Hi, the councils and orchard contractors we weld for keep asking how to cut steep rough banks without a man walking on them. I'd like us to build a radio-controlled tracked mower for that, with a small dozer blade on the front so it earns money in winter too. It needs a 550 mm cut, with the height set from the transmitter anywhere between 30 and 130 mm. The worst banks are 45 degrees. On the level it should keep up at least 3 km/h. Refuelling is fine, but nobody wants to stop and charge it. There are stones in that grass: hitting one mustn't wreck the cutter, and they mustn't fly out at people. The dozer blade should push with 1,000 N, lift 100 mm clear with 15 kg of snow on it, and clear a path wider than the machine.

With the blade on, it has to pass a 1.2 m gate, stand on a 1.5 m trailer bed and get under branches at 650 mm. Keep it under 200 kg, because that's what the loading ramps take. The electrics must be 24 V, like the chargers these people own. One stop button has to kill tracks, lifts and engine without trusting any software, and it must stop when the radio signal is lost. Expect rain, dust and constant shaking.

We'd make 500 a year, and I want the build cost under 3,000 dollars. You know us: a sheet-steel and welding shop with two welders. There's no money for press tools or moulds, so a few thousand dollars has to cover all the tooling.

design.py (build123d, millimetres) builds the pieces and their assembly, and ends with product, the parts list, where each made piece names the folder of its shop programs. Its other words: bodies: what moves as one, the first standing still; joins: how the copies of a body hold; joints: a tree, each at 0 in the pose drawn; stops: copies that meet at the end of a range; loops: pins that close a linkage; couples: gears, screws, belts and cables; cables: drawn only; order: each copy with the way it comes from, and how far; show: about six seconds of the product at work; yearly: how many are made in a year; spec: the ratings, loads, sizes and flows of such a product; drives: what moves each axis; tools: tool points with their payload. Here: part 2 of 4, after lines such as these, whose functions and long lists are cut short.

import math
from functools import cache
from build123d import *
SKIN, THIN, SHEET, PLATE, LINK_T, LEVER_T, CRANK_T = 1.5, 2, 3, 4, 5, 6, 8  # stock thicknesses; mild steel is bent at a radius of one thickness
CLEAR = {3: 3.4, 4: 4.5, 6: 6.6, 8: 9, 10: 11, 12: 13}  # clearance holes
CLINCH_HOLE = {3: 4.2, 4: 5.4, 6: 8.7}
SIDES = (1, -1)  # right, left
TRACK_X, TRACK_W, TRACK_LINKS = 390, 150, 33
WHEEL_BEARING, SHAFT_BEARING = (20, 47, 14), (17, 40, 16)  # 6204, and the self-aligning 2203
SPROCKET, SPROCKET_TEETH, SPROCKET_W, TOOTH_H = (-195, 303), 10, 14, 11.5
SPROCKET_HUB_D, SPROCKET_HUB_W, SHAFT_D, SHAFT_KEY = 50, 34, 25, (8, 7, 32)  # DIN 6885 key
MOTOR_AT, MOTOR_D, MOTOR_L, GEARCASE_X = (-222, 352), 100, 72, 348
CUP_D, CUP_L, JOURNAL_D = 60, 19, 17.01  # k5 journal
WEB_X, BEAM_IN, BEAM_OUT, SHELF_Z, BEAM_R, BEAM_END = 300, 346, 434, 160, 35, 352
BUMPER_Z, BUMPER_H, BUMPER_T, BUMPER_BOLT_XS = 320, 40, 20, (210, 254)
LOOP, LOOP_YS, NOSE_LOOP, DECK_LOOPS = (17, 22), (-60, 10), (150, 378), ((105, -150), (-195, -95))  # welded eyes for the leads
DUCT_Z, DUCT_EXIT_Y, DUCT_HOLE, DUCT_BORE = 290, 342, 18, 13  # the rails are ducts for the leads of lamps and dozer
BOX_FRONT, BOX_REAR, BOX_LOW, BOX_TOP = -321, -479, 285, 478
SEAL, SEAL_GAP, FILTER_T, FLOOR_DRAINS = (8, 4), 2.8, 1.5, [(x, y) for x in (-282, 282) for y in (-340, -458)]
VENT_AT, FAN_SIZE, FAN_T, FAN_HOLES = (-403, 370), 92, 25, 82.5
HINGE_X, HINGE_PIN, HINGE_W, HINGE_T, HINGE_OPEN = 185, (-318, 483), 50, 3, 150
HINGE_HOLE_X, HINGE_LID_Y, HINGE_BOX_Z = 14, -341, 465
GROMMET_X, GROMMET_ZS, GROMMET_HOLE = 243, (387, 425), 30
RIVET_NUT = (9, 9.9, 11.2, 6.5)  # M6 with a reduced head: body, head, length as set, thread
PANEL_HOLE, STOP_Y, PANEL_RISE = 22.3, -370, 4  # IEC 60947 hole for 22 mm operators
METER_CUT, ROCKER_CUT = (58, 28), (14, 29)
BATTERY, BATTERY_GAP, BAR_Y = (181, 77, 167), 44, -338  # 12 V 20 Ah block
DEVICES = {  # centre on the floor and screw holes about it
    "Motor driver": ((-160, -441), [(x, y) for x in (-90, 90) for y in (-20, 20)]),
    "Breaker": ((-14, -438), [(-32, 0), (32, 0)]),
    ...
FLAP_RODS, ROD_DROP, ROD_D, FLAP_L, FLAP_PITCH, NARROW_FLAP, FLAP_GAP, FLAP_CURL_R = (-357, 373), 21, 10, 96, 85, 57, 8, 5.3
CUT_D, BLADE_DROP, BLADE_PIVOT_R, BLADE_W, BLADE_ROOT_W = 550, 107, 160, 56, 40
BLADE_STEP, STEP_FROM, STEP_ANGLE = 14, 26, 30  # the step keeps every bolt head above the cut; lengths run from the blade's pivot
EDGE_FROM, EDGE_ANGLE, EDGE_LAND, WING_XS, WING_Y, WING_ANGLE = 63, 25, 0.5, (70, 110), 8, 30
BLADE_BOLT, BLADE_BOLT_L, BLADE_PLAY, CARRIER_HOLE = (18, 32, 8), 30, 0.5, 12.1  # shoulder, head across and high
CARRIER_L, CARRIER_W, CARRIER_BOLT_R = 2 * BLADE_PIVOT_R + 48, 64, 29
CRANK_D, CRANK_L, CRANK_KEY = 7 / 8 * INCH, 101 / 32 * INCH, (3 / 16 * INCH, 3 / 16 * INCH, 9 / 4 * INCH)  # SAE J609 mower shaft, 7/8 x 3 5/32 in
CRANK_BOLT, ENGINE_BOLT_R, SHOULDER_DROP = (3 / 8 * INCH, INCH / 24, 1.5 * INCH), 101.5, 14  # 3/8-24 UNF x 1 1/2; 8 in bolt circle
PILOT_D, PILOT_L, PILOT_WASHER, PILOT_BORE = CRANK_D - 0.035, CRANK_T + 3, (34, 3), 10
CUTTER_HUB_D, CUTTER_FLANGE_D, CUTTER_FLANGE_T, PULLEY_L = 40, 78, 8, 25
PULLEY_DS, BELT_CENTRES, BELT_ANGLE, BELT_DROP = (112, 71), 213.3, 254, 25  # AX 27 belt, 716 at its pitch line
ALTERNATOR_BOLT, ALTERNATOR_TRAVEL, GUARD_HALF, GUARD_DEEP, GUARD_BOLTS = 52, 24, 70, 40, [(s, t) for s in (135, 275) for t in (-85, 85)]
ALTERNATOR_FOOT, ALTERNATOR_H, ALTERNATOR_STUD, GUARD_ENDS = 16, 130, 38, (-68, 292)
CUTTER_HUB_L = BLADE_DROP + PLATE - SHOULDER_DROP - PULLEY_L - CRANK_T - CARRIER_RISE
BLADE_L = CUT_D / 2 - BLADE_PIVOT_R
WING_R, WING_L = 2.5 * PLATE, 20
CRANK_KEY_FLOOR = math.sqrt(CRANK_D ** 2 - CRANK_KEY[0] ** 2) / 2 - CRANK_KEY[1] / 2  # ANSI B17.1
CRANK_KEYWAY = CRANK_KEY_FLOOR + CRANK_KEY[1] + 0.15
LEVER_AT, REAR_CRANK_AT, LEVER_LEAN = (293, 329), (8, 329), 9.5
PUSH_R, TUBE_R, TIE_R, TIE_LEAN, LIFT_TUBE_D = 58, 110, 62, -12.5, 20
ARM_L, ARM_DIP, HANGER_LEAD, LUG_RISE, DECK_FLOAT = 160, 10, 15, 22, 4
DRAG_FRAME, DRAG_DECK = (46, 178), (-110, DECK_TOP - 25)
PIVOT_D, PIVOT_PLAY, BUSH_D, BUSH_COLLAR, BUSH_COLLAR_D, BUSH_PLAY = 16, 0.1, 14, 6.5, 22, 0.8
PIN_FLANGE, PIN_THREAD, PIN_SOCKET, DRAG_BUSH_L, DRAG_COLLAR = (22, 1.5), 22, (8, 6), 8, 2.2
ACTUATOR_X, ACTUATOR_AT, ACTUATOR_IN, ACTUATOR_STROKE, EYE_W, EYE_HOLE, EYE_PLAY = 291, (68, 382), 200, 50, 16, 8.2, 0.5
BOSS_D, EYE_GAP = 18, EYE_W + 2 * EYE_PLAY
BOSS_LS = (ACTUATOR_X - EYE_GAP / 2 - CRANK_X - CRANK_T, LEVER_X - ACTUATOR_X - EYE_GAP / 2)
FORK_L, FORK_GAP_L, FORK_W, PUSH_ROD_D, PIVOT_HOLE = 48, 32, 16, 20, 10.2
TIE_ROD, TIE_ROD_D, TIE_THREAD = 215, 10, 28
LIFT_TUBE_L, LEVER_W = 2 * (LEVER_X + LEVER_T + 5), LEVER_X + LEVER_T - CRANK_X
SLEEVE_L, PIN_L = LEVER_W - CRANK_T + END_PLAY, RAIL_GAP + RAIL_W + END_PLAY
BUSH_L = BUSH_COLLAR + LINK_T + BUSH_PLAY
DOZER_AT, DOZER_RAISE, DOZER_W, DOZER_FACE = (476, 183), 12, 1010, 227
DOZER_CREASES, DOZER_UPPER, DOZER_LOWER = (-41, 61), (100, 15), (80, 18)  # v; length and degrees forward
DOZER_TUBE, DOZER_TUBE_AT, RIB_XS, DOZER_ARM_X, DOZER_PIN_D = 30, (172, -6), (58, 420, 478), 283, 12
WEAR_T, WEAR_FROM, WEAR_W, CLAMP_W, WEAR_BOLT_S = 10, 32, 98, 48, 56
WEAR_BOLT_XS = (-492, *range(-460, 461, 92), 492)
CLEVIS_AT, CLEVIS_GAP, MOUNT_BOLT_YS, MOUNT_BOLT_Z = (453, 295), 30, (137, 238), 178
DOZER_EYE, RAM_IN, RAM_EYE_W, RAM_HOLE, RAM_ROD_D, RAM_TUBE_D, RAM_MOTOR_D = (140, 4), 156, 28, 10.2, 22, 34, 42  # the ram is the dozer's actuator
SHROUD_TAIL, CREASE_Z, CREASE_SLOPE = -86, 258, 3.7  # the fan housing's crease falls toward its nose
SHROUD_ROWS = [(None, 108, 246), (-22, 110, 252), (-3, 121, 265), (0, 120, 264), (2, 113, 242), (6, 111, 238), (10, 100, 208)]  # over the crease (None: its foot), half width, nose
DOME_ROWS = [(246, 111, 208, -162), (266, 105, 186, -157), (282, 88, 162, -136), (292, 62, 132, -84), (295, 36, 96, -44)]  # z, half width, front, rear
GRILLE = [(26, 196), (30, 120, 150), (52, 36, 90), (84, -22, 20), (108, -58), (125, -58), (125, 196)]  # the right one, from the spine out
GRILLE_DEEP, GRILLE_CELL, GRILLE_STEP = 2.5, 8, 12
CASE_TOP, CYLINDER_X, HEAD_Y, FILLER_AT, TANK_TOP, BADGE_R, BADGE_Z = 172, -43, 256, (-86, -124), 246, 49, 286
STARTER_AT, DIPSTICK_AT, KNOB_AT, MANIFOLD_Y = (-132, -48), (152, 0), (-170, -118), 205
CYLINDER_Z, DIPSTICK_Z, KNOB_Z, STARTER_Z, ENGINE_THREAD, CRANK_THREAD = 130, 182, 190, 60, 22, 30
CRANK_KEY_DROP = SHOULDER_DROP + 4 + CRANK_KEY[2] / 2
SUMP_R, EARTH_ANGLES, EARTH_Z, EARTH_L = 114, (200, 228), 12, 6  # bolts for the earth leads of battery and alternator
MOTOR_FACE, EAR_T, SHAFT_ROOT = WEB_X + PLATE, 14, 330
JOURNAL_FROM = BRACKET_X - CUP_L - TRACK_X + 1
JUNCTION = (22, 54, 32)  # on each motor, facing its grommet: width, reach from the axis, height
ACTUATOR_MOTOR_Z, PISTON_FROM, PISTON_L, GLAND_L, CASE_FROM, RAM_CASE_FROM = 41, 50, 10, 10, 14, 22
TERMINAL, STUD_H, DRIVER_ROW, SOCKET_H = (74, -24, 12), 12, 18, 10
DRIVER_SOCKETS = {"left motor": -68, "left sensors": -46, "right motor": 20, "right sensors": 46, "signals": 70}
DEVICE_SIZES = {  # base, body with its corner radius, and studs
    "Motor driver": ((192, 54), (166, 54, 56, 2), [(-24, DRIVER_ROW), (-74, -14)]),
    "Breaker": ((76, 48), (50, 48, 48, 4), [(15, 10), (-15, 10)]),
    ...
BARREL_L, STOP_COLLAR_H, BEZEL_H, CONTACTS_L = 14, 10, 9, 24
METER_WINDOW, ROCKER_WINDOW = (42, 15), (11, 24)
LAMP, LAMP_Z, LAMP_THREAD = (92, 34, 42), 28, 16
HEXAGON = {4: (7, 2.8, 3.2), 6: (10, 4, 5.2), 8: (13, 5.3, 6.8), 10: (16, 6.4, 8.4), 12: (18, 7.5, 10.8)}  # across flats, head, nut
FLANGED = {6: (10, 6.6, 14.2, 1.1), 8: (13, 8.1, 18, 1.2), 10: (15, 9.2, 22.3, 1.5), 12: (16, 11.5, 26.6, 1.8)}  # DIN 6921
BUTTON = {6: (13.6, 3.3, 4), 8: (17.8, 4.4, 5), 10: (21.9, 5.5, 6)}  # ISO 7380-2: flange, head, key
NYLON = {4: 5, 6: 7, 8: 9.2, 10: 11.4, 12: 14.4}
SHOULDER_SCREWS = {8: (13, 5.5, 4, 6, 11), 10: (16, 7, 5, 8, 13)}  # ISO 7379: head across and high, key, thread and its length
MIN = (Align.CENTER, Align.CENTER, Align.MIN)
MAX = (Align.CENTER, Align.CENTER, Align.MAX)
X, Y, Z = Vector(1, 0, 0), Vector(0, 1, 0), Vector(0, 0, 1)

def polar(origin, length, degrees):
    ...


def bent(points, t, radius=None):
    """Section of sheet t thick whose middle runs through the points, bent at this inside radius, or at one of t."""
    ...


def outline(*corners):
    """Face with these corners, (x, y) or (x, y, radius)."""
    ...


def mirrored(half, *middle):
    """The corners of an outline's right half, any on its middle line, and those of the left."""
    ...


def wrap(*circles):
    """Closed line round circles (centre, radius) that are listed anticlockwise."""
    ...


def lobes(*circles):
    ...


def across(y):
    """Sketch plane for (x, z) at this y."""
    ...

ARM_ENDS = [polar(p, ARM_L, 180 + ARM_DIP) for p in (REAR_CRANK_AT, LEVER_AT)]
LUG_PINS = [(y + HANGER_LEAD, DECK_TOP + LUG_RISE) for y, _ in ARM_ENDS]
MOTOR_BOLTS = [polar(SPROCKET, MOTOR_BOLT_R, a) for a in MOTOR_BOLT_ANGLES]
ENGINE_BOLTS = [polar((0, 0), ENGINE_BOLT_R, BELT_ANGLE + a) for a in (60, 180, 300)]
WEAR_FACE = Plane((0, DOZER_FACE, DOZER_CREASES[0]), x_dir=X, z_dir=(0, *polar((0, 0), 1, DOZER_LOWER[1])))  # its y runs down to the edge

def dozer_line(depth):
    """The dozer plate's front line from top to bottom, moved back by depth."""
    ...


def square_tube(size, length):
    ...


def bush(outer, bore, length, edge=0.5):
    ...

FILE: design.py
def flap(width):
    """Hangs from its rod, the x axis; the knuckle is curled through three quarters of a turn."""
    with BuildPart() as plate:
        with BuildSketch(Plane.YZ):
            Circle(FLAP_CURL_R + THIN)
            Circle(FLAP_CURL_R, mode=Mode.SUBTRACT)
            Rectangle(ROD_D, ROD_D, align=(Align.MAX, Align.MAX), mode=Mode.SUBTRACT)
        extrude(amount=width / 2 - 0.25, both=True)
        with BuildSketch(across(-FLAP_CURL_R)):
            half = [(width / 2 - 0.25, 0), (width / 2 - 0.25, -6), ((width - FLAP_GAP) / 2, -10), ((width - FLAP_GAP) / 2, -FLAP_L, 2)]
            add(outline(*mirrored(half)))
        extrude(amount=THIN)
    return plate.part


def make_flap():
    return flap(FLAP_PITCH)


def make_narrow_flap():
    return flap(NARROW_FLAP)


def make_belt_guard():
    """A pan along x from the crankshaft to the alternator; the deck, at z = 0, shuts it, and its corner reliefs drain it."""
    wall, floor, knee, gap = GUARD_HALF - THIN / 2, THIN / 2 - GUARD_DEEP, 1.5 * THIN, 0.5
    (start, end), foot, lip = GUARD_ENDS, floor + knee, GUARD_BOLTS[0][0] - 15
    near, far = start + THIN / 2, end - THIN / 2
    with BuildPart() as guard:
        extrude(Plane.XZ * bent([(near, -gap), (near, floor), (far, floor), (far, -gap)], THIN), wall - knee, Y, both=True)
        with Locations((near, 0, -gap), (far, 0, -gap)):
            Box(THIN, 2 * (GUARD_HALF - THIN - gap), -gap - foot - THIN, align=MAX)
        with BuildPart():
            extrude(Plane.YZ.offset(near + knee) * bent([(wall - knee, floor), (wall, floor), (wall, foot)], THIN), far - near - 2 * knee, X)
            with BuildSketch(across(GUARD_HALF)):
                add(outline((near + knee, foot), (far - knee, foot), (far - knee, foot + THIN), (end, foot + THIN), (end, -2 * THIN), (lip, -2 * THIN), (lip, -3 * THIN),
                            (lip - THIN, -3 * THIN), (lip - THIN, -gap), (start, -gap), (start, foot + THIN), (near + knee, foot + THIN)))
            extrude(amount=THIN)
            extrude(Plane.YZ.offset(lip) * bent([(wall, -2 * THIN), (wall, -THIN / 2), (GUARD_BOLTS[-1][1] + 10, -THIN / 2)], THIN), end - lip, X)
            mirror(about=Plane.XZ)
        with Locations(*GUARD_BOLTS):
            Hole(CLEAR[6] / 2, 2 * THIN)
        Hole(CUTTER_HUB_D / 2 + 2)
    return guard.part


def make_cutter_hub():
    with BuildPart() as hub:
        Cylinder(CUTTER_FLANGE_D / 2, CUTTER_FLANGE_T, align=MIN)
        Cylinder(CUTTER_HUB_D / 2, CUTTER_HUB_L, align=MIN)
        Hole(CRANK_D / 2)
        chamfer(hub.faces().sort_by(Axis.Z)[-1].edges(), 0.5)
        Box(CRANK_KEYWAY, CRANK_KEY[0], CUTTER_HUB_L, align=(Align.MIN, Align.CENTER, Align.MIN), mode=Mode.SUBTRACT)  # 3/16 in keyway
        with GridLocations(2 * CARRIER_BOLT_R, 0, 2, 1):
            Hole(4)  # M8
    return hub.part


def make_blade_carrier():
    with BuildPart() as carrier:
        with BuildSketch():
            RectangleRounded(CARRIER_L, CARRIER_W, 20)
            Circle(CRANK_D / 2, mode=Mode.SUBTRACT)
            for r, hole in ((CARRIER_BOLT_R, CLEAR[8]), (BLADE_PIVOT_R, CARRIER_HOLE)):
                with GridLocations(2 * r, 0, 2, 1):
                    Circle(hole / 2, mode=Mode.SUBTRACT)
        extrude(amount=CRANK_T)
    return carrier.part


def make_pilot_washer():
    """Under the crankshaft's bolt; its spigot centres the carrier on the hub's bore."""
    with BuildPart() as washer:
        Cylinder(PILOT_WASHER[0] / 2, PILOT_WASHER[1], align=MIN)
        Cylinder(PILOT_D / 2, PILOT_WASHER[1] + PILOT_L, align=MIN)
        chamfer(washer.faces().sort_by(Axis.Z)[0].edges() + washer.faces().sort_by(Axis.Z)[-1].edges(), 0.5)
        Hole(PILOT_BORE / 2)
    return washer.part


def blade_blank():
    """The blade before its edge is ground, about the pivot on which it swings back from a stone; it cuts toward -y."""
    half, root, high, low, wing = BLADE_W / 2, BLADE_ROOT_W / 2, BLADE_STEP + PLATE / 2, PLATE / 2, WING_XS[0]
    step_to, neck = STEP_FROM + BLADE_STEP / math.tan(math.radians(STEP_ANGLE)), EDGE_FROM - (half - root)
    with BuildPart(mode=Mode.PRIVATE) as blade:
        extrude(Plane.XZ * bent([(-half, high), (STEP_FROM, high), (step_to, low), (BLADE_L + 1, low)], PLATE, WING_R), BLADE_W, Y, both=True)
        with BuildSketch():
            add(outline((-root, -root, root), (neck, -root), (EDGE_FROM, -half), (BLADE_L + 1, -half), (BLADE_L + 1, WING_Y), (wing, WING_Y),
                        (wing, WING_Y - 6, 4), (wing - 10, WING_Y - 6, 4), (neck + 2, root, 2), (-root, root, root)))
            Circle(BLADE_L, mode=Mode.INTERSECT)
            Circle(BLADE_BOLT[0] / 2 + 0.1, mode=Mode.SUBTRACT)
        extrude(amount=BLADE_STEP + PLATE, mode=Mode.INTERSECT)
        with BuildSketch(Plane.YZ.offset(wing)):  # lift wing
            with BuildLine():
                knee = CenterArc((WING_Y, PLATE + WING_R), WING_R + PLATE / 2, -90, WING_ANGLE)
                PolarLine(knee @ 1, WING_L, WING_ANGLE)
            trace(line_width=PLATE)
        extrude(amount=WING_XS[1] - wing, dir=X)
    return blade.part


def make_blade():
    with BuildPart() as blade:
        add(blade_blank())
        with BuildSketch(Plane.YZ):
            add(outline((-BLADE_W / 2, EDGE_LAND), polar((-BLADE_W / 2, EDGE_LAND), 8.5, EDGE_ANGLE), (-BLADE_W / 2, 2 * PLATE)))
        extrude(amount=BLADE_L, mode=Mode.SUBTRACT)
    return blade.part


# ---------------------------------------------------------------- deck lift; levers are drawn about their pivots, as they stand
PUSH_HOLE, TUBE_HOLE = polar((0, 0), PUSH_R, 90 - LEVER_LEAN), polar((0, 0), TUBE_R, 90 - LEVER_LEAN)
TIE_HOLE, ARM_HOLE = polar((0, 0), TIE_R, 90 - TIE_LEAN), polar((0, 0), ARM_L, 180 + ARM_DIP)


def lever_holes():
    with BuildSketch(mode=Mode.PRIVATE) as holes:
        with Locations(PUSH_HOLE):
            Circle(EYE_HOLE / 2)
        with Locations(TUBE_HOLE):
            Circle(LIFT_TUBE_D / 2 + 0.15)
    return holes.sketch


def crank_outline():
    with BuildSketch(mode=Mode.PRIVATE) as crank:
        add(lobes(((0, 0), 18), (ARM_HOLE, 13)))
        add(lobes(((0, 0), 17), (TIE_HOLE, 11)))
    return crank.sketch


def crank_holes(pivot):
    with BuildSketch(mode=Mode.PRIVATE) as holes:
        Circle(pivot / 2)
        with Locations(TIE_HOLE):
            Circle(EYE_HOLE / 2)
        with Locations(ARM_HOLE):
            Circle(4)  # M8
    return holes.sketch


def make_outer_lever():
    with BuildPart() as lever:
        with BuildSketch(Plane.YZ):
            add(lobes(((0, 0), 20), (TUBE_HOLE, 15)))
            Circle(PIVOT_D / 2, mode=Mode.SUBTRACT)  # rides free on the pivot sleeve
            add(lever_holes(), mode=Mode.SUBTRACT)
        extrude(amount=LEVER_T / 2, both=True)
    return lever.part


def make_front_crank():
    with BuildPart() as crank:
        with BuildSketch(Plane.YZ):
            add(crank_outline())
            add(lobes(((0, 0), 18), (TUBE_HOLE, 16)))
            add(crank_holes(PIVOT_HOLE) + lever_holes(), mode=Mode.SUBTRACT)
        extrude(amount=CRANK_T / 2, both=True)
    return crank.part


def make_rear_crank():
    with BuildPart() as crank:
        with BuildSketch(Plane.YZ):
            add(crank_outline())
            add(crank_holes(EYE_HOLE), mode=Mode.SUBTRACT)
        extrude(amount=CRANK_T / 2, both=True)
    return crank.part


def make_inner_boss():
    return sleeve(BOSS_D, EYE_HOLE, BOSS_LS[0])  # carries the actuator's pin up to its eye


def make_outer_boss():
    return sleeve(BOSS_D, EYE_HOLE, BOSS_LS[1])


def make_lift_tube():
    with BuildPart() as tube:
        Cylinder(LIFT_TUBE_D / 2, LIFT_TUBE_L)
        Hole(LIFT_TUBE_D / 2 - SHEET)
    return tube.part


def make_hanger():
    """Its slot takes up the welded frame's errors, and is short so that a bump cannot pitch the engine's tank into the top cover."""
    length = math.dist(ARM_ENDS[0], LUG_PINS[0])
    with BuildPart() as bar:
        with BuildSketch(Plane.YZ):
            add(lobes(((0, 0), 14), ((length, 0), 13)))
            with Locations((DECK_FLOAT / 2, 0)):
                SlotCenterToCenter(DECK_FLOAT, BUSH_D + PIVOT_PLAY, mode=Mode.SUBTRACT)
            with Locations((length, 0)):
                Circle(BUSH_D / 2, mode=Mode.SUBTRACT)
        extrude(amount=LINK_T / 2, both=True)
    return bar.part


def make_drag_link():
    ends = (0, 0), (math.dist(DRAG_FRAME, DRAG_DECK), 0)
    with BuildPart() as bar:
        with BuildSketch(Plane.YZ):
            add(lobes(*[(end, 12) for end in ends]))
            with Locations(*ends):
                Circle(4, mode=Mode.SUBTRACT)  # M8
        extrude(amount=CRANK_T / 2, both=True)
    return bar.part


def collar_bush(collar, length):
    with BuildPart() as ring:
        Cylinder(BUSH_COLLAR_D / 2, collar, align=MIN)
        Cylinder((BUSH_D - PIVOT_PLAY) / 2, length, align=MIN)
        chamfer(ring.faces().sort_by(Axis.Z)[0].edges() + ring.faces().sort_by(Axis.Z)[-1].edges(), 0.5)
        Hole(EYE_HOLE / 2)
    return ring.part


def make_link_bush():
    return collar_bush(BUSH_COLLAR, BUSH_L)


def make_drag_bush():
    return collar_bush(DRAG_COLLAR, DRAG_BUSH_L)


def make_pivot_sleeve():
    return bush(PIVOT_D - PIVOT_PLAY, PIVOT_HOLE, SLEEVE_L)


def make_crank_pin():
    """A rear crank's pivot, screwed from inside; only its thin flange faces the track."""
    flange, thickness = PIN_FLANGE
    with BuildPart() as pin:
        Cylinder(flange / 2, thickness, align=MIN)
        Cylinder((PIVOT_D - PIVOT_PLAY) / 2, thickness + PIN_L, align=MIN)
        chamfer(pin.faces().sort_by(Axis.Z)[0].edges() + pin.faces().sort_by(Axis.Z)[-1].edges(), 0.5)
        Hole(3.4)
        with Locations((0, 0, thickness + PIN_L)):
            Hole(4, PIN_THREAD)  # M8
        Cylinder(PIN_SOCKET[0] / 2, PIN_SOCKET[1] + 2, align=MIN, mode=Mode.SUBTRACT)
        add(hexagon(*PIN_SOCKET), mode=Mode.SUBTRACT)
    return pin.part


def make_tie_rod():
    with BuildPart() as rod:
        Cylinder(TIE_ROD_D / 2, TIE_ROD - 2 * TIE_THREAD)
        Cylinder(4, TIE_ROD)  # M8
        chamfer(rod.faces().sort_by(Axis.Z)[0].edges() + rod.faces().sort_by(Axis.Z)[-1].edges(), 0.5)
    return rod.part


# ---------------------------------------------------------------- dozer, about its pivot, arms level
def make_dozer_plate():
    line = dozer_line(SHEET / 2)
    with BuildPart() as plate:
        extrude(Plane.YZ * bent(line, SHEET), DOZER_W / 2, X, both=True)
        fillet(plate.edges().filter_by(lambda e: abs(e.length - SHEET) < 0.01).group_by(Axis.Z)[-1], 35)
        with Locations(WEAR_FACE), Locations(*[(x, WEAR_BOLT_S) for x in WEAR_BOLT_XS]):
            Hole(CLEAR[6] / 2, 2 * SHEET)
    return plate.part


def make_dozer_rib():
    (u, v), (top, upper, lower, bottom), reach = DOZER_TUBE_AT, dozer_line(SHEET), DOZER_TUBE / 2 + 6
    high, low = polar(top, -14, 90 - DOZER_UPPER[1]), polar(bottom, -3, DOZER_LOWER[1] - 90)
    with BuildPart() as rib:
        with BuildSketch(Plane.YZ):
            add(outline(high, (high[0] - 5, high[1] + 1), (u - reach, v + reach, 5), (u - reach, v - reach, 5), (low[0] - 6, low[1] - 2), low, lower, upper))
            with Locations(DOZER_TUBE_AT):
                RectangleRounded(DOZER_TUBE + 0.4, DOZER_TUBE + 0.4, 1.5 * THIN, mode=Mode.SUBTRACT)
        extrude(amount=PLATE / 2, both=True)
    return rib.part


def make_dozer_tube():
    return square_tube(DOZER_TUBE, 2 * RIB_XS[-1] + PLATE)


def make_dozer_arm():
    back, top = DOZER_TUBE_AT[0] - DOZER_TUBE / 2, DOZER_TUBE_AT[1] + DOZER_TUBE / 2
    with BuildPart() as arm:
        with BuildSketch(Plane.YZ):
            add(outline((-20, -20, 20), (back, -20), (back, top), (back + DOZER_TUBE - 2, top), (back + DOZER_TUBE - 2, 20, 3), (-20, 20, 20)))
            Circle(DOZER_PIN_D / 2 + 0.15, mode=Mode.SUBTRACT)
        extrude(amount=CRANK_T / 2, both=True)
    return arm.part


def make_dozer_lug():
    """Threaded on the tube like the ribs."""
    with BuildPart() as lug:
        with BuildSketch(Plane.YZ):
            add(lobes((DOZER_EYE, 15), (DOZER_TUBE_AT, 28)))
            with Locations(DOZER_TUBE_AT):
                RectangleRounded(DOZER_TUBE + 0.4, DOZER_TUBE + 0.4, 1.5 * THIN, mode=Mode.SUBTRACT)
            with Locations(DOZER_EYE):
                Circle(RAM_HOLE / 2, mode=Mode.SUBTRACT)
        extrude(amount=LINK_T / 2, both=True)
    return lug.part


def wear_bar(width, hole, t):
    """Across the dozer, y from the bolt row toward the edge."""
    with BuildPart() as bar:
        with BuildSketch():
            with Locations((0, WEAR_FROM - WEAR_BOLT_S + width / 2)):
                RectangleRounded(DOZER_W, width, 2)
            with Locations(*[(x, 0) for x in WEAR_BOLT_XS]):
                Circle(hole / 2, mode=Mode.SUBTRACT)
        extrude(amount=t)
    return bar.part


def make_wear_strip():
    return wear_bar(WEAR_W, WEAR_T, WEAR_T)


def make_clamp_strip():
    return wear_bar(CLAMP_W, 6, LEVER_T)  # tapped M6


def make_dozer_mount():
    with BuildPart() as mount:
        with BuildSketch(Plane.YZ):
            add(lobes(((MOUNT_BOLT_YS[0], MOUNT_BOLT_Z + 3), 23), (DOZER_AT, 21)))
            with Locations(*[(y, MOUNT_BOLT_Z) for y in MOUNT_BOLT_YS]):
                Circle(4, mode=Mode.SUBTRACT)  # M8
            with Locations(DOZER_AT):
                Circle(DOZER_PIN_D / 2 + 0.15, mode=Mode.SUBTRACT)
        extrude(amount=CRANK_T / 2, both=True)
    return mount.part


# ---------------------------------------------------------------- bought: engine, about its crankshaft on its mounting face
def fan_housing(rows):
    """Shield-shaped in plan, through sections that lie parallel to its crease."""
    crease, sections = Pos(0, 0, CREASE_Z) * Rot(-CREASE_SLOPE, 0, 0), []
    for over, half, nose in rows:
        plan = outline(*mirrored([(half, SHROUD_TAIL), (half - 2, nose - 130, 300), (half - 20, nose - 20, 48)], (0, nose + 6, 130)))
        sections.append((Pos(0, 0, CASE_TOP) if over is None else crease * Pos(0, 0, over)) * plan.outer_wire())
    return Solid.make_loft(sections, ruled=True)


def starter_dome(drop=0):
    """Egg-shaped in plan."""
    sections = []
    for z, half, front, rear in DOME_ROWS:
        side = [(0.5 * half, 0.88 * front), (0.82 * half, 0.5 * front), (half, -30), (0.72 * half, 0.72 * rear)]
        points = [(0, rear), *mirrored(side[::-1], (0, front))]
        sections.append(Wire(Edge.make_spline([Vector(x, y, z - drop) for x, y in points], periodic=True, parameters=list(range(len(points) + 1)))))
    return Solid.make_loft(sections)


def grille_cells():
    field = outline((31, 184), (35, 120, 150), (56, 40, 90), (87, -18, 20), (103, -44), (101, 20, 200), (84, 104, 200), (58, 166, 60))
    cells = [(33 + (i + k % 2 / 2) * GRILLE_STEP, -36 + k * GRILLE_STEP * 0.866) for k in range(22) for i in range(7)]
    return [(s * x, y) for x, y in cells if field.is_inside((x, y)) for s in SIDES]


def make_engine_shroud():
    """Fan housing, starter dome with its spine and two sunken grilles, starter grip and tank."""
    with BuildPart(mode=Mode.PRIVATE) as dome:
        add(starter_dome())
        for s in SIDES:
            extrude(Plane.XY.offset(TANK_TOP - 10) * outline(*[(s * c[0], *c[1:]) for c in GRILLE]), 80, Z, mode=Mode.SUBTRACT)
        add(starter_dome(GRILLE_DEEP))
        with BuildSketch(Plane.XY.offset(TANK_TOP + 4)):  # air inlets
            with Locations(*grille_cells()):
                RegularPolygon(GRILLE_CELL / 2, 6, major_radius=False, rotation=30)
            with Locations(*[(0, y) for y in (68, 86, 104, 122, 140, 156, -68, -81, -94, -107, -120)]):
                Rectangle(24, 8)
            for r in (60, 70):
                for angle in (200, 300):
                    add(SlotArc(Edge.make_circle(r, start_angle=angle, end_angle=angle + 40), 5, mode=Mode.PRIVATE))
            with Locations(*[(s * 22, y) for s in SIDES for y in (60, 72, 84)]):
                Rectangle(11, 5)
        extrude(amount=60, mode=Mode.SUBTRACT)
        with Locations((0, 0, BADGE_Z)):
            Cylinder(BADGE_R, 20, align=MIN, mode=Mode.SUBTRACT)
    with BuildPart(mode=Mode.PRIVATE) as mouth:  # a recess round the nose, under the crease
        with BuildSketch(Plane.YZ), Locations((260, CASE_TOP + 32)):
            SlotOverall(220, 34)
        extrude(amount=130, both=True)
        add(fan_housing([(None, 100, 238), (0, 100, 238)]), mode=Mode.SUBTRACT)
    with BuildPart() as shroud:
        add(fan_housing(SHROUD_ROWS))
        add(mouth.part, mode=Mode.SUBTRACT)
        with Locations(*[(x, 238, CASE_TOP + 18) for x in range(-30, 31, 12)]):
            Box(6, 20, 28, align=MIN, mode=Mode.SUBTRACT)  # louvres
        with Locations(at((103, -40, CASE_TOP + 4), X)):
            Cylinder(36, 20, align=MIN, mode=Mode.SUBTRACT)  # arch behind the dipstick
        add(dome.part)
        with BuildSketch(Plane.XY.offset(TANK_TOP - 6)):  # hollows for the filler cap and the starter grip
            with Locations(FILLER_AT):
                Circle(42)
            with Locations((-FILLER_AT[0], FILLER_AT[1] + 12)):
                Circle(32)
        extrude(amount=60, mode=Mode.SUBTRACT)
        with BuildSketch(Plane.XY.offset(CASE_TOP)):
            add(outline((-118, -74, 6), (-118, -160, 36), (104, -160, 36), (104, -74)))
        extrude(amount=TANK_TOP - CASE_TOP - 2)
        with Locations((*FILLER_AT, TANK_TOP - 8)):
            Cylinder(20, 16, align=MIN)
        with BuildSketch(Plane((88, -110, 263), x_dir=(56, 49, 45), z_dir=(49, -56, 0))):  # starter grip
            SlotOverall(92, 14)
            with Locations((10, 0)):
                Circle(10)
            with Locations((10, -12)):
                Rectangle(14, 24)
        extrude(amount=8, both=True)
    return shroud.part


def make_engine_badge():
    with BuildPart() as badge:
        Cylinder(BADGE_R, 10, align=MIN)
        fillet(badge.edges().group_by(Axis.Z)[-1], 3)
    return badge.part


def make_filler_cap():
    with BuildPart() as cap:
        Cylinder(29, 22, align=MIN)
        chamfer(cap.edges().group_by(Axis.Z)[-1], 4)
        with PolarLocations(35, 8):
            Cylinder(9, 22, align=MIN, mode=Mode.SUBTRACT)
    return cap.part


def make_engine_block():
    """Sump, crankcase, finned cylinder, starter motor, oil filler and throttle bracket."""
    with BuildPart() as block:
        revolve(Plane.XZ * outline((0, 0), (SUMP_R, 0), (SUMP_R, 24), (96, 28), (106, 74), (110, 74), (110, 86), (102, 86), (96, CASE_TOP), (0, CASE_TOP)), Axis.Z)
        with Locations((CYLINDER_X, 0, CYLINDER_Z)):
            with Locations((0, 155, 0)):
                Box(66, 170, 60)
            with Locations(*[(0, y, 0) for y in range(110, 190, 10)]):
                Box(96, 3, 82)
            with Locations((0, HEAD_Y - 32, 0)):
                Box(98, 64, 84)
        with Locations((CYLINDER_X, MANIFOLD_Y, CYLINDER_Z)):
            Cylinder(15, 98 + 2 * 24, rotation=(0, 90, 0))  # carburettor on the left, exhaust stub on the right
        with Locations((*STARTER_AT, STARTER_Z)):
            Cylinder(32, 105, align=MIN)
        with Locations((*DIPSTICK_AT, 50)):
            Cylinder(11, DIPSTICK_Z - 50, align=MIN)
            Box(55, 22, 22, align=(Align.MAX, Align.CENTER, Align.MIN))
        with Locations((*KNOB_AT, 120)):
            Cylinder(3, KNOB_Z - 120, align=MIN)
            Box(46, 56, 22, align=(Align.MIN, Align.MIN, Align.CENTER))
            Box(22, 22, 30)
        for angle in EARTH_ANGLES:
            with Locations(Rot(0, 0, angle) * at((SUMP_R - 1, 0, EARTH_Z), X)):
                add(hexagon(10, EARTH_L + 1))
        Cylinder(14.05, 60, align=MIN, mode=Mode.SUBTRACT)
        with Locations(*ENGINE_BOLTS):
            Cylinder(4, ENGINE_THREAD, align=MIN, mode=Mode.SUBTRACT)
    return block.part


def make_valve_cover():
    """A pressing in two steps, its corners cut back for four flange bolts."""
    octagon = lambda w, h, cut: outline(*mirrored([(w - cut, -h, 6), (w, cut - h, 6), (w, h - cut, 6), (w - cut, h, 6)]))
    with BuildPart() as cover:
        with BuildSketch(across(0)):
            RectangleRounded(98, 84, 10)
        extrude(amount=3, dir=Y)
        for sections in (((3, 46, 39, 20), (15, 44, 37, 19)), ((15, 41, 34, 17), (26, 36, 29, 14))):
            loft([across(y) * octagon(*size) for y, *size in sections])
        with Locations(at((0, 3, 0), Y, X)), GridLocations(82, 68, 2, 2):
            Cylinder(6.5, 1.5, align=MIN)
            add(hexagon(8, 7))
    return cover.part


def make_silencer():
    """In its slotted guard, with the flange of its pipe."""
    with BuildPart() as silencer:
        with Locations((114, MANIFOLD_Y, 128)):
            Box(102, 124, 86)
        fillet(silencer.edges(), 12)
        with Locations(*[(x, MANIFOLD_Y, 171) for x in (97, 121, 145)]):
            Box(9, 130, 20, mode=Mode.SUBTRACT)
        with Locations(*[(165, y, 128) for y in range(163, 250, 14)]):
            Box(10, 6, 52, mode=Mode.SUBTRACT)
        with BuildSketch(Plane.YZ.offset(75)), Locations((MANIFOLD_Y, 127)):
            RectangleRounded(130, 89, 14)  # seam
        extrude(amount=3)
        with Locations(at((CYLINDER_X + 73, MANIFOLD_Y, CYLINDER_Z), X, Z)):
            Cylinder(15, 40, align=MIN)
        with BuildSketch(Plane.YZ.offset(CYLINDER_X + 73)), Locations((MANIFOLD_Y, CYLINDER_Z)):
            SlotOverall(72, 34, rotation=90)
        extrude(amount=8)
    return silencer.part


def make_air_cleaner():
    """Its bevelled lid is held by two latches."""
    face, base, lid = CYLINDER_X - 73, 40, 32
    with BuildPart() as cleaner:
        with Locations((face - base, 156, 146)):
            Box(lid, 156, 100, align=(Align.MAX, Align.CENTER, Align.CENTER))
        chamfer(cleaner.faces().sort_by(Axis.X)[0].edges(), 12)
        fillet(cleaner.edges().filter_by(Axis.X), 10)
        with BuildSketch(Plane.YZ.offset(face)), Locations((156, 142)):
            RectangleRounded(148, 88, 10)
        extrude(amount=-base)
        with Locations(*[(face - base + 4, y, 186) for y in (130, 200)]):
            Box(22, 20, 12, align=MIN)
    return cleaner.part


def make_dipstick():
    with BuildPart() as cap:
        Cylinder(17, 12, align=MIN)
        with BuildSketch(Plane.XZ):
            add(outline((-17, 12), (17, 12), (8, 30, 5), (-8, 30, 5)))
        extrude(amount=3, both=True)
    return cap.part


def make_throttle_knob():
    with BuildPart() as knob:
        Cylinder(19, 18, align=MIN)
        fillet(knob.edges(), 8)
    return knob.part


def make_crankshaft():
    with BuildPart() as shaft:
        with Locations((0, 0, -SHOULDER_DROP)):
            Cylinder(14, SHOULDER_DROP + 60, align=MIN)
        Cylinder(CRANK_D / 2 - 0.01, CRANK_L, align=MAX)
        with BuildSketch(Plane.YZ.offset(CRANK_KEY_FLOOR)), Locations((0, -CRANK_KEY_DROP)):
            SlotOverall(CRANK_KEY[2], CRANK_KEY[0], rotation=90)
        extrude(amount=5, mode=Mode.SUBTRACT)
        with Locations((0, 0, -CRANK_L)):
            Cylinder(CRANK_BOLT[0] / 2, CRANK_THREAD, align=MIN, mode=Mode.SUBTRACT)
    return shaft.part


# ---------------------------------------------------------------- bought: drives
def v_groove(pitch_d, depth=12):
    """Section of an A belt or its groove."""
    top, low = pitch_d / 2 + 3.3, 6.5 - depth * math.tan(math.radians(20))
    return outline((top, -6.5), (top, 6.5), (top - depth, low), (top - depth, -low))

def make_crank_pulley():
    """About the belt's plane."""
    with BuildPart() as pulley:
        Cylinder(PULLEY_DS[0] / 2 + 3.3, 18)
        with Locations((0, 0, BELT_DROP + PLATE - SHOULDER_DROP)):
            Cylinder(CUTTER_HUB_D / 2, PULLEY_L, align=MAX)
        revolve(Plane.XZ * v_groove(PULLEY_DS[0]), Axis.Z, mode=Mode.SUBTRACT)
        Hole(CRANK_D / 2)
        Box(CRANK_KEYWAY, CRANK_KEY[0], 2 * PULLEY_L, align=(Align.MIN, Align.CENTER, Align.CENTER), mode=Mode.SUBTRACT)
    return pulley.part


def make_v_belt():
    path = wrap(((0, 0), PULLEY_DS[0] / 2), ((BELT_CENTRES, 0), PULLEY_DS[1] / 2))
    with BuildPart() as belt:
        outward = (path % 0).cross(Z)
        sweep(Plane(path @ 0, x_dir=outward, z_dir=outward.cross(Z)) * v_groove(0, 8), path)
    return belt.part


def make_alternator():
    with BuildPart() as case:
        with BuildSketch():
            RectangleRounded(2 * ALTERNATOR_BOLT + 20, 2 * ALTERNATOR_BOLT + 20, 10)
        extrude(amount=ALTERNATOR_FOOT)
        Cylinder(60, ALTERNATOR_H, align=MIN)
        chamfer(case.edges().group_by(Axis.Z)[-1], 8)
        with Locations((0, 0, 66)), PolarLocations(60, 18):
            Box(10, 8, 44, align=MIN, mode=Mode.SUBTRACT)  # cooling slots
        with Locations((0, 0, ALTERNATOR_H)):
            Box(50, 60, 14, align=MIN)  # regulator
        with Locations((0, 0, ALTERNATOR_H + 7)):
            Cylinder(4, 2 * ALTERNATOR_STUD, rotation=(90, 0, 0))  # plus and minus studs
        Cylinder(8.55, 40, align=MIN, mode=Mode.SUBTRACT)
        with GridLocations(2 * ALTERNATOR_BOLT, 2 * ALTERNATOR_BOLT, 2, 2):
            Cylinder(CLEAR[8] / 2, ALTERNATOR_FOOT, align=MIN, mode=Mode.SUBTRACT)
    return case.part


def make_alternator_rotor():
    with BuildPart() as rotor:
        Cylinder(PULLEY_DS[1] / 2 + 3.3, 18)
        revolve(Plane.XZ * v_groove(PULLEY_DS[1]), Axis.Z, mode=Mode.SUBTRACT)
        Cylinder(8.5, BELT_DROP + 40, align=MIN)
        Cylinder(13, BELT_DROP - 0.2, align=MIN)
    return rotor.part


@cache
def make_gearcase_right():
    with BuildPart() as case:
        with BuildSketch(Plane.YZ.offset(MOTOR_FACE)):
            with Locations(MOTOR_AT):
                Circle(MOTOR_D / 2 + 4)
        extrude(amount=8)
        for bolt in MOTOR_BOLTS:
            extrude(Plane.YZ.offset(MOTOR_FACE) * lobes((SPROCKET, 24), (bolt, 10)), EAR_T, X)
        extrude(Plane.YZ.offset(MOTOR_FACE) * lobes((SPROCKET, 44), (MOTOR_AT, 27)), GEARCASE_X - MOTOR_FACE, X)
        with Locations(Plane.YZ.offset(GEARCASE_X)), Locations(SPROCKET):
            Cylinder(26, 12, align=MIN)
        with Locations(Plane.YZ.offset(SHAFT_ROOT)), Locations(SPROCKET):
            Cylinder(15.05, 40, align=MIN, mode=Mode.SUBTRACT)
        with Locations(Plane.YZ.offset(MOTOR_FACE)), Locations(*MOTOR_BOLTS):
            Cylinder(4, EAR_T, align=MIN, mode=Mode.SUBTRACT)
    return case.part


def make_gearcase_left():
    with BuildPart() as case:
        add(make_gearcase_right())
        mirror(about=Plane.YZ, mode=Mode.REPLACE)
    return case.part


def motor_can(s):
    """With a junction box for its leads; x is up."""
    width, reach, height = JUNCTION
    with BuildPart() as can:
        Cylinder(MOTOR_D / 2, MOTOR_L, align=MAX)
        with Locations((GROMMET_ZS[0] - MOTOR_AT[1], s * reach / 2, GROMMET_X - MOTOR_FACE + 1)):
            Box(height, reach, width)
    return can.part


def make_motor_cap():
    with BuildPart() as cap:
        Cylinder(MOTOR_D / 2 + 1, 9, align=MAX)
        fillet(cap.edges().group_by(Axis.Z)[0], 4)
        Cylinder(30, 20, align=MAX)  # brake
    return cap.part


def make_output_shaft():
    """About the sprocket's middle plane."""
    hub = SPROCKET_HUB_W / 2
    with BuildPart() as shaft:
        Cylinder(SHAFT_D / 2 - 0.01, 2 * JOURNAL_FROM)
        with Locations((0, 0, -hub)):
            Cylinder(15, TRACK_X - hub - SHAFT_ROOT, align=MAX)
        Cylinder(JOURNAL_D / 2, JOURNAL_FROM + SHAFT_BEARING[2], align=MIN)
        revolve(Plane.XZ * outline((11.95, hub), (13, hub), (13, hub + 1.3), (11.95, hub + 1.3)), Axis.Z, mode=Mode.SUBTRACT)  # DIN 471 groove
        with BuildSketch(Plane.YZ.offset(SHAFT_D / 2 - 4)):
            SlotOverall(SHAFT_KEY[2], SHAFT_KEY[0], rotation=90)
        extrude(amount=5, mode=Mode.SUBTRACT)
    return shaft.part


def gear_housing(y, length, half, top):
    """An actuator's gear case from y on, up round its motor's axis, with the seam, the screws and the cable gland of its cover."""
    section = lambda r: outline((-r, 1 - r, 8), (r, 1 - r, 8), (r, top + r, r - 1), (-r, top + r, r - 1))
    with BuildPart(mode=Mode.PRIVATE) as housing:
        extrude(across(y) * section(half), length, Y)
        extrude(across(y + 0.4 * length) * (section(half + 1) - section(half - 0.8)), 1, Y, mode=Mode.SUBTRACT)
        with Locations(across(y)), Locations(*[(s * (half - 5.5), z) for s in SIDES for z in (7 - half, top - 14, top + 8)]):
            Cylinder(3, 2, align=MAX, mode=Mode.SUBTRACT)
            Cylinder(2.4, 2.4, align=MAX)
        with Locations(across(y)), Locations((0, top)):
            add(hexagon(13, 3))
            Cylinder(5.5, GLAND_L, align=MIN)
    return housing.part


def motor_section(y, length, r):
    """Half section of an actuator's motor from y on, with the seam of its end cap and the boss of its bearing."""
    end, seam = y + length, y + length - 16
    return outline((0, y), (r, y), (r, seam - 1), (r - 0.8, seam - 1), (r - 0.8, seam), (r, seam), (r, end - 7, 4), (8, end - 4), (8, end, 1.5), (0, end))


def make_actuator():
    """About its rear pin; the rod points along y, the motor lies on top."""
    with BuildPart() as case:
        with BuildSketch(Plane.YZ):
            add(outline((-10, -10, 10), (CASE_FROM, -10), (CASE_FROM, 10), (-10, 10, 10)))
            Circle(EYE_HOLE / 2, mode=Mode.SUBTRACT)
        extrude(amount=EYE_W / 2, both=True)
        add(gear_housing(CASE_FROM, 28, 20, ACTUATOR_MOTOR_Z))
        with BuildSketch(across(42)):
            RectangleRounded(30, 34, 7)
            with GridLocations(30, 10, 2, 2):
                Circle(1.5, mode=Mode.SUBTRACT)
        extrude(amount=110, dir=Y)
        revolve(Pos(0, 0, ACTUATOR_MOTOR_Z) * motor_section(42, 99, 19), Axis((0, 0, ACTUATOR_MOTOR_Z), Y))
        revolve(outline((0, 150), (13, 150), (13, 176, 2), (0, 176)), Axis.Y)
        way = PISTON_FROM + PISTON_L + ACTUATOR_STROKE
        revolve(outline((0, PISTON_FROM), (12.1, PISTON_FROM), (12.1, way), (PUSH_ROD_D / 2 + 0.1, way), (PUSH_ROD_D / 2 + 0.1, 180), (0, 180)), Axis.Y, mode=Mode.SUBTRACT)
    return case.part


def make_actuator_rod():
    """About its front pin."""
    tail, r = PISTON_FROM - ACTUATOR_IN, PUSH_ROD_D / 2
    with BuildPart() as rod:
        revolve(outline((0, tail), (12, tail), (12, tail + PISTON_L), (r, tail + PISTON_L), (r, r, 3), (0, r)), Axis.Y)
        with Locations(Plane.YZ):
            Hole(EYE_HOLE / 2, PUSH_ROD_D)
        with GridLocations(EYE_W + 4, 0, 2, 1):
            Box(4, 44, PUSH_ROD_D, mode=Mode.SUBTRACT)  # flats of the eye
    return rod.part


def make_dozer_actuator():
    """About its tail pin, like the lift's."""
    r, tube, way, front, end = RAM_MOTOR_D / 2, RAM_TUBE_D / 2, PISTON_FROM + PISTON_L + ACTUATOR_STROKE, RAM_CASE_FROM + 32, RAM_IN - 18
    with BuildPart() as case:
        with BuildSketch(Plane.YZ):
            add(outline((-13, -13, 13), (RAM_CASE_FROM, -13), (RAM_CASE_FROM, 13), (-13, 13, 13)))
            Circle(RAM_HOLE / 2, mode=Mode.SUBTRACT)
        extrude(amount=RAM_EYE_W / 2, both=True)
        add(gear_housing(RAM_CASE_FROM, front - RAM_CASE_FROM, r + 1, ACTUATOR_MOTOR_Z))
        revolve(Pos(0, 0, ACTUATOR_MOTOR_Z) * motor_section(front, 86, r), Axis((0, 0, ACTUATOR_MOTOR_Z), Y))
        revolve(outline((0, front), (tube, front), (tube, end, 2), (0, end)), Axis.Y)
        revolve(outline((0, PISTON_FROM), (14.1, PISTON_FROM), (14.1, way), (RAM_ROD_D / 2 + 0.1, way), (RAM_ROD_D / 2 + 0.1, end), (0, end)), Axis.Y, mode=Mode.SUBTRACT)
    return case.part


def make_dozer_actuator_rod():
    """About its front pin."""
    tail, r = PISTON_FROM - RAM_IN, RAM_ROD_D / 2
    with BuildPart() as rod:
        revolve(outline((0, tail), (14, tail), (14, tail + PISTON_L), (r, tail + PISTON_L), (r, 0), (0, 0)), Axis.Y)
        with Locations(Plane.YZ):
            Cylinder(13, RAM_EYE_W)
            Hole(RAM_HOLE / 2, RAM_EYE_W)
    return rod.part


def make_fork():
    """DIN 71752 G 8 x 32, about its pin; the rod leaves along y."""
    with BuildPart() as fork:
        with BuildSketch(Plane.YZ):
            add(outline((-10, -8, 7), (36, -8), (36, 8), (-10, 8, 7)))
            Circle(EYE_HOLE / 2, mode=Mode.SUBTRACT)
        extrude(amount=FORK_W / 2, both=True)
        with Locations(across(FORK_L)):
            Cylinder(7, 14, align=MIN)
            Hole(4, FORK_L - FORK_GAP_L)
        Box(CRANK_T + 0.3, 2 * FORK_GAP_L, 20, mode=Mode.SUBTRACT)
    return fork.part


def inner_ring(bearing):
    with BuildPart() as ring:
        Cylinder(bearing[0] / 2 + 0.16 * (bearing[1] - bearing[0]), bearing[2], align=MIN)
        Hole(bearing[0] / 2)
    return ring.part


def outer_ring(bearing):
    with BuildPart() as ring:
        Cylinder(bearing[1] / 2, bearing[2], align=MIN)
        chamfer(ring.edges().filter_by(GeomType.CIRCLE), 0.3)
        Hole(bearing[0] / 2 + 0.16 * (bearing[1] - bearing[0]) + 0.05)
    return ring.part


# ---------------------------------------------------------------- bought: electrics; panel parts seat on z = 0
def make_battery():
    with BuildPart() as battery:
        Box(*BATTERY, align=MIN)
        fillet(battery.edges().filter_by(Axis.Z), 4)
        chamfer(battery.edges().group_by(Axis.Z)[0], 1.5)
        with Locations((0, TERMINAL[1], BATTERY[2])), GridLocations(2 * TERMINAL[0], 0, 2, 1):
            Cylinder(6, TERMINAL[2], align=MIN)
    return battery.part


def device(name):
    """A unit on a flat base with screw holes, and terminal studs on top."""
    base, body, studs = DEVICE_SIZES[name]
    with BuildPart() as unit:
        with BuildSketch():
            RectangleRounded(*base, 3)
            with Locations(*DEVICES[name][1]):
                Circle(CLEAR[4] / 2, mode=Mode.SUBTRACT)
        extrude(amount=SHEET)
        with BuildSketch():
            RectangleRounded(*body[:2], body[3])
        extrude(amount=body[2])
        for x, y in studs:
            with Locations((x, y, body[2])):
                Cylinder(5, 4, align=MIN)
                Cylinder(3, STUD_H, align=MIN)
    return unit.part


def make_motor_driver():
    top = DEVICE_SIZES["Motor driver"][1][2]
    with BuildPart() as driver:
        add(device("Motor driver"))
        with Locations(*[(x, DRIVER_ROW, top) for x in DRIVER_SOCKETS.values()]):
            Box(18, 14, SOCKET_H, align=MIN)
        with Locations((12, -9, top)), GridLocations(8, 0, 17, 1):
            Box(2, 34, 14, align=MIN)  # fins
    return driver.part


def make_breaker():
    with BuildPart() as breaker:
        add(device("Breaker"))
        with Locations((0, -12, DEVICE_SIZES["Breaker"][1][2])):
            Box(26, 8, 7, align=MIN)  # lever
    return breaker.part


def make_charge_fuse():
    return device("Charge fuse")


def make_contactor():
    return device("Contactor")


def make_starter_solenoid():
    return device("Starter solenoid")


def make_receiver():
    return device("Receiver")


def make_fan_frame():
    with BuildPart() as frame:
        with BuildSketch(Plane.XY, Plane.XY.offset(FAN_T - 4)):
            RectangleRounded(FAN_SIZE, FAN_SIZE, 4)
        extrude(amount=4)
        Cylinder(FAN_SIZE / 2 - 0.2, FAN_T, align=MIN)
        with GridLocations(FAN_HOLES, FAN_HOLES, 2, 2):
            Cylinder(4.2, FAN_T, align=MIN)
        Hole(FAN_SIZE / 2 - 1.9)
        with GridLocations(FAN_HOLES, FAN_HOLES, 2, 2):
            Hole(2.15)
        Cylinder(18.5, 3, align=MIN)
        with PolarLocations(0, 2, angular_range=180):
            Box(FAN_SIZE - 2, 4, 3, align=MIN)
    return frame.part


def make_fan_filter():
    with BuildPart() as frame:  # the fine mesh over its bars is left out
        with BuildSketch():
            RectangleRounded(FAN_SIZE, FAN_SIZE, 4)
            Circle(FAN_SIZE / 2 - 2, mode=Mode.SUBTRACT)
            with PolarLocations(0, 2, angular_range=180):
                Rectangle(FAN_SIZE, 2)
            with GridLocations(FAN_HOLES, FAN_HOLES, 2, 2):
                Circle(CLEAR[4] / 2, mode=Mode.SUBTRACT)
        extrude(amount=FILTER_T)
    return frame.part


def make_lid_seal():
    """Under the lid's front edge, drawn unsqueezed."""
    with BuildPart() as strip:
        Box(2 * (WEB_X - THIN - 0.5), *SEAL, align=(Align.CENTER, Align.MAX, Align.MAX))
    return strip.part


def make_fan_rotor():
    with BuildPart() as rotor:
        with Locations((0, 0, 13.7)):
            Cylinder(18.5, 20.6)
            with PolarLocations(29, 7):
                Box(25, 22, 1.5, rotation=(40, 0, 0))
    return rotor.part


def panel_head(diameter, height, edge):
    """A round head on an M22 barrel."""
    with BuildPart() as head:
        Cylinder(diameter / 2, height, align=MIN)
        chamfer(head.edges().group_by(Axis.Z)[-1], edge)
        Cylinder(11, BARREL_L, align=MAX)
        revolve(Plane.XZ * Pos(0, -BARREL_L) * outline((10.2, 2.5), (12, 2.5), (12, 4.8), (10.2, 4.8)), Axis.Z, mode=Mode.SUBTRACT)  # for the contact block's hooks
    return head.part


def make_stop_body():
    return panel_head(29, STOP_COLLAR_H, 1)


def make_stop_head():
    with BuildPart() as head:
        revolve(Plane.XZ * outline((0, 0), (13, 0), (13, 4), (20, 6), (20, 14, 4), (0, 16)), Axis.Z)
    return head.part


def make_stop_disc():
    with BuildPart() as disc:
        Cylinder(31, 1, align=MIN)
        Hole(PANEL_HOLE / 2)
    return disc.part


def make_selector_bezel():
    return panel_head(30, BEZEL_H, 1.5)


def make_selector_handle():
    with BuildPart() as handle:
        Cylinder(11.5, 3, align=MIN)
        with BuildSketch():
            RectangleRounded(8, 27, 3.5, rotation=45)
        extrude(amount=16, taper=3)
    return handle.part


def make_contact_block():
    with BuildPart() as block:
        Box(38, 20, 14, align=MAX)
        with Locations((0, 0, -14)):
            Box(38, 10, CONTACTS_L - 14, align=MAX)
        revolve(Rot(0, 0, -30) * (Plane.XZ * outline((11.05, 0), (11.9, 0), (11.9, 4.7), (11.05, 4.7), (10.3, 3.3), (10.3, 2.55), (11.05, 2.55))), Axis.Z, 60)  # hooks
        mirror(about=Plane.YZ)
    return block.part


def make_panel_nut():
    with BuildPart() as nut:
        Cylinder(14.3, 5, align=MIN)
        Hole(11)
        with PolarLocations(14.6, 12):
            Hole(1.2)
    return nut.part


def make_service_socket():
    with BuildPart() as socket:
        add(panel_head(25, 2, 0.8))
        Hole(8, 3)
    return socket.part


def make_charging_socket():
    with BuildPart() as socket:
        with BuildSketch():
            RectangleRounded(46, 32, 5)
        extrude(amount=6)
        with BuildSketch():  # its flap
            add(outline((-17, -13, 3), (17, -13, 3), (17, 12), (8, 12), (8, 19, 2), (-8, 19, 2), (-8, 12), (-17, 12)))
        extrude(amount=12)
        Cylinder(11, BARREL_L, align=MAX)
    return socket.part


def snap_in(cut, depth, window):
    """A bezel and body that snap into this cut-out."""
    with BuildPart() as case:
        with BuildSketch():
            RectangleRounded(cut[0] + 5, cut[1] + 5, 1.5)
        extrude(amount=3)
        Box(cut[0] - 0.3, cut[1] - 0.3, depth, align=MAX)
        for s in SIDES:
            end = s * cut[1] / 2
            extrude(Plane.YZ * outline((end - s, -SKIN), (end + 0.5 * s, -SKIN), (end - s, -10)), 3, X, both=True)
        with Locations((0, 0, 1)):
            Box(*window, 3, align=MIN, mode=Mode.SUBTRACT)
    return case.part


def make_meter():
    return snap_in(METER_CUT, 20, METER_WINDOW)


def make_meter_display():
    with BuildPart() as display:
        Box(*METER_WINDOW, 1.5, align=MIN)
    return display.part


def make_light_switch():
    return snap_in(ROCKER_CUT, 22, ROCKER_WINDOW)


def make_rocker():
    width, length = ROCKER_WINDOW
    with BuildPart() as rocker:
        extrude(Plane.YZ * outline((-length / 2, 0), (length / 2, 0), (length / 2, 7), (0, 3), (-length / 2, 3)), width / 2, X, both=True)
    return rocker.part


def make_aerial():
    with BuildPart() as aerial:
        revolve(Plane.XZ * outline((0, -12), (6, -12), (6, 0), (9, 0), (8, 62, 5), (0, 62)), Axis.Z)
    return aerial.part


def make_lamp():
    with BuildPart() as lamp:
        with BuildSketch(across(-LAMP[1] / 2)), Locations((0, LAMP_Z)):
            RectangleRounded(LAMP[0], LAMP[2], 8)
        extrude(amount=LAMP[1], dir=Y)
        with Locations((0, -LAMP[1] / 2, LAMP_Z)), GridLocations(8, 0, 9, 1):
            Box(4, 16, LAMP[2], mode=Mode.SUBTRACT)  # fins
        with Locations((0, 2, 0)):
            Box(26, 20, LAMP_Z - LAMP[2] / 2, align=MIN)
        Cylinder(3, LAMP_THREAD, align=MIN, mode=Mode.SUBTRACT)
    return lamp.part


def make_lamp_lens():
    with BuildPart() as lens:
        with BuildSketch(across(LAMP[1] / 2)), Locations((0, LAMP_Z)):
            RectangleRounded(LAMP[0] - 6, LAMP[2] - 6, 5)
        extrude(amount=2, dir=Y)
        with BuildSketch(across(LAMP[1] / 2 + 2)), Locations((0, LAMP_Z)), GridLocations(13, 15, 6, 2):
            Circle(5)
        extrude(amount=2, dir=Y)
    return lens.part


def tube_plug(head, shank):
    with BuildPart() as plug:  # its ribs, half a millimetre over the bore, are drawn as one squeezed shank
        extrude(head, 3, Z)
        chamfer(plug.edges().group_by(Axis.Z)[-1], 1)
        extrude(shank, 12, -Z)
    return plug.part


def make_bumper_plug():
    return tube_plug(RectangleRounded(BUMPER_H, BUMPER_T, 1.5 * SHEET), RectangleRounded(BUMPER_H - 2 * SHEET, BUMPER_T - 2 * SHEET, 0.5 * SHEET))


def make_lift_tube_plug():
    return tube_plug(Circle(LIFT_TUBE_D / 2), Circle(LIFT_TUBE_D / 2 - SHEET + 0.02))


def make_loop_grommet():
    width, height = (size - 2 * SHEET for size in LOOP)
    with BuildPart() as liner:
        for over, y, length in ((0, -SHEET / 2, SHEET), (2, SHEET / 2, 1), (2, -SHEET / 2 - 1, 1)):
            with BuildSketch(across(y)), Locations((0, LOOP[1] / 2)):
                SlotOverall(height + over, width + over, rotation=90)
                SlotOverall(height - 2, width - 2, rotation=90, mode=Mode.SUBTRACT)
            extrude(amount=length, dir=Y)
    return liner.part


def make_duct_grommet():
    hole, bore = DUCT_HOLE / 2, DUCT_BORE / 2
    with BuildPart() as ring:
        revolve(Plane.XZ * outline((bore, 1.5), (hole + 2, 1.5, 1), (hole + 2, 0), (hole, 0), (hole, -SHEET), (hole + 1.5, -SHEET), (hole, -SHEET - 1.5), (bore, -SHEET - 1.5)), Axis.Z)
    return ring.part


def grommet(ways):
    """Split, with a tight hole for each lead."""
    with BuildPart() as plug:
        r = GROMMET_HOLE / 2
        revolve(Plane.XZ * outline((0, 2.5), (r - 0.5, 2.5), (r + 1.5, 0.5), (r + 1.5, 0), (r, 0), (r, -THIN), (r + 3, -THIN), (r + 3, -THIN - 2.2, 1), (0, -THIN - 2.2)), Axis.Z)
        for out, up, d in ways:
            with Locations((out, -up)):
                Hole(d / 2)
    return plug.part


# ---------------------------------------------------------------- bought: hinges and fasteners
def make_hinge_box_leaf():
    """About its pin; the lugs on its knuckles stop the open lid."""
    reach, lean = [polar(polar((0, 0), 2, 270 - HINGE_OPEN), r, 180 - HINGE_OPEN) for r in (2, 8)], HINGE_BOX_Z - HINGE_PIN[1]
    with BuildPart() as leaf:
        with BuildSketch(Plane.YZ):
            Circle(4)
            Rectangle(HINGE_T, 8 - lean, align=(Align.MAX, Align.MAX))
            add(outline((0, 0), (4, -1), (6.5, 4.8), reach[1], reach[0]))
        extrude(amount=HINGE_W / 2, both=True)
        with Locations(Plane.YZ):
            Cylinder(9.5, HINGE_W / 2 + 0.4, mode=Mode.SUBTRACT)
            Cylinder(2, HINGE_W)
        with Locations(Plane.ZX), Locations((lean, -HINGE_HOLE_X), (lean, HINGE_HOLE_X)):
            CounterSinkHole(CLEAR[4] / 2, 4.5, HINGE_T, 90)
    return leaf.part


def make_hinge_lid_leaf():
    low, reach = BOX_TOP - HINGE_PIN[1], HINGE_LID_Y - HINGE_PIN[0]
    with BuildPart() as leaf:
        with Locations((0, -4.3, low)):
            Box(HINGE_W, 6 - reach, HINGE_T, align=(Align.CENTER, Align.MAX, Align.MIN))
        with BuildSketch(Plane.YZ):
            Circle(4)
            add(outline((-5, low), (0, low), (0, 0), (-5, low + HINGE_T)))
            Circle(2.05, mode=Mode.SUBTRACT)
        extrude(amount=HINGE_W / 4, both=True)
        with Locations(*[(s * HINGE_HOLE_X, reach, low + HINGE_T) for s in SIDES]):
            CounterSinkHole(CLEAR[4] / 2, 4.5, HINGE_T, 90)
    return leaf.part


def hexagon(flats, height):
    with BuildPart(mode=Mode.PRIVATE) as prism:
        with BuildSketch():
            RegularPolygon(flats / 2, 6, major_radius=False)
        extrude(amount=height)
    return prism.part


def hex_bolt(d, length):
    with BuildPart() as bolt:
        add(hexagon(*HEXAGON[d][:2]))
        Cylinder(d / 2, length, align=MAX)
    return bolt.part


def flange_bolt(d, length):
    flats, head, flange, edge = FLANGED[d]
    with BuildPart() as bolt:
        add(hexagon(flats, head))
        revolve(Plane.XZ * outline((0, -length), (d / 2, -length), (d / 2, 0), (flange / 2, 0), (flange / 2, edge), (0, edge + 0.2 * flange)), Axis.Z)
    return bolt.part


def carriage_bolt(d, length):
    """ISO 8678, with a short square neck."""
    with BuildPart() as bolt:
        revolve(Plane.XZ * outline((0, -length), (d / 2, -length), (d / 2, 0), (9, 0), (9, 1), (4.5, 4.8, 6), (0, 4.8)), Axis.Z)
        Box(d + 0.4, d + 0.4, 2.7, align=MAX)
    return bolt.part


def button_screw(d, length):
    flange, head, key = BUTTON[d]
    with BuildPart() as screw:
        revolve(Plane.XZ * outline((0, -length), (d / 2, -length), (d / 2, 0), (flange / 2, 0), (flange / 2, 0.3 * head), (0.4 * flange, 0.3 * head), (0.28 * flange, head, head), (0, head)), Axis.Z)
        with Locations((0, 0, 0.4 * head)):
            add(hexagon(key, head), mode=Mode.SUBTRACT)
    return screw.part


def low_screw(d, length):
    """With an ultra-low head, which passes the dozer's mounts."""
    with BuildPart() as screw:
        revolve(Plane.XZ * outline((0, -length), (d / 2, -length), (d / 2, 0), (d, 0), (d, d / 4, 0.5), (0, d / 4)), Axis.Z)
        with Locations((0, 0, -1)):
            add(hexagon(d / 2, d), mode=Mode.SUBTRACT)
    return screw.part


def make_blade_bolt():
    (shoulder, head, height), grip = BLADE_BOLT, PLATE + BLADE_PLAY
    with BuildPart() as bolt:
        add(hexagon(HEXAGON[12][0], height))
        revolve(Plane.XZ * outline((0, -BLADE_BOLT_L), (6, -BLADE_BOLT_L), (6, -grip), (shoulder / 2, -grip), (shoulder / 2, 0), (head / 2, 0), (head / 2, 2.5), (0, 5)), Axis.Z)
    return bolt.part


def make_crank_bolt():
    d, _, length = CRANK_BOLT
    with BuildPart() as bolt:
        add(hexagon(1.5 * d, 6))
        Cylinder(d / 2, length, align=MAX)
    return bolt.part


def shoulder_screw(shoulder, length):
    head, height, key, d, tail = SHOULDER_SCREWS[shoulder]
    with BuildPart() as screw:
        revolve(Plane.XZ * outline((0, -length - tail), (d / 2, -length - tail), (d / 2, -length), (shoulder / 2, -length), (shoulder / 2, 0), (head / 2, 0), (head / 2, height, 0.8), (0, height)), Axis.Z)
        with Locations((0, 0, 0.4 * height)):
            add(hexagon(key, height), mode=Mode.SUBTRACT)
    return screw.part


def pan_screw(d, length):
    head, height = {3: (5.6, 2.4), 4: (8, 3.1)}[d]
    with BuildPart() as screw:
        revolve(Plane.XZ * outline((0, -length), (d / 2, -length), (d / 2, 0), (head / 2, 0), (head / 2, height, 0.55 * height), (0, height)), Axis.Z)
        with Locations((0, 0, height)), PolarLocations(0, 2, angular_range=180):
            Box(d, 0.2 * d, height, mode=Mode.SUBTRACT)
    return screw.part


def countersunk_screw(d, length):
    with BuildPart() as screw:
        revolve(Plane.XZ * outline((0, -length), (d / 2, -length), (d / 2, -0.62 * d), (1.12 * d, 0), (0, 0)), Axis.Z)
        with Locations((0, 0, -1.5)):
            add(hexagon(2.5, 2), mode=Mode.SUBTRACT)
    return screw.part


def nut(d, thin=False):
    with BuildPart() as body:
        add(hexagon(HEXAGON[d][0], d / 2 if thin else HEXAGON[d][2]))
        Hole(d / 2)
    return body.part


def lock_nut(d):
    with BuildPart() as body:
        add(hexagon(HEXAGON[d][0], HEXAGON[d][2]))
        Cylinder(0.44 * HEXAGON[d][0], NYLON[d], align=MIN)
        Hole(d / 2)
    return body.part


def clinch_nut(d):
    outside, height = {4: (7.9, 2), 6: (11, 4)}[d]
    with BuildPart() as body:
        Cylinder(outside / 2, height, align=MIN)
        Cylinder(CLINCH_HOLE[d] / 2, 0.9, align=MAX)
        Hole(d / 2)
    return body.part


def rivet_nut(d):
    body, head, length, threaded = RIVET_NUT
    with BuildPart() as nut:  # the collar that its neck folds into is left out
        revolve(Plane.XZ * outline((3.6, 0), (head / 2, 0), (body / 2, (body - head) / 2), (body / 2, -length), (d / 2, -length), (d / 2, threaded - length), (3.6, threaded - length)), Axis.Z)
    return nut.part


def sleeve(outside, bore, length):
    with BuildPart() as body:
        Cylinder(outside / 2, length, align=MIN)
        Hole(bore / 2)
    return body.part


def threaded_rod(d, length):
    with BuildPart() as rod:
        Cylinder(d / 2, length, align=MAX)
    return rod.part


def key(width, height, length):
    """On the floor of its keyway, x = 0, along z."""
    with BuildPart() as bar:
        with BuildSketch(Plane.YZ):
            SlotOverall(length, width, rotation=90)
        extrude(amount=height)
    return bar.part
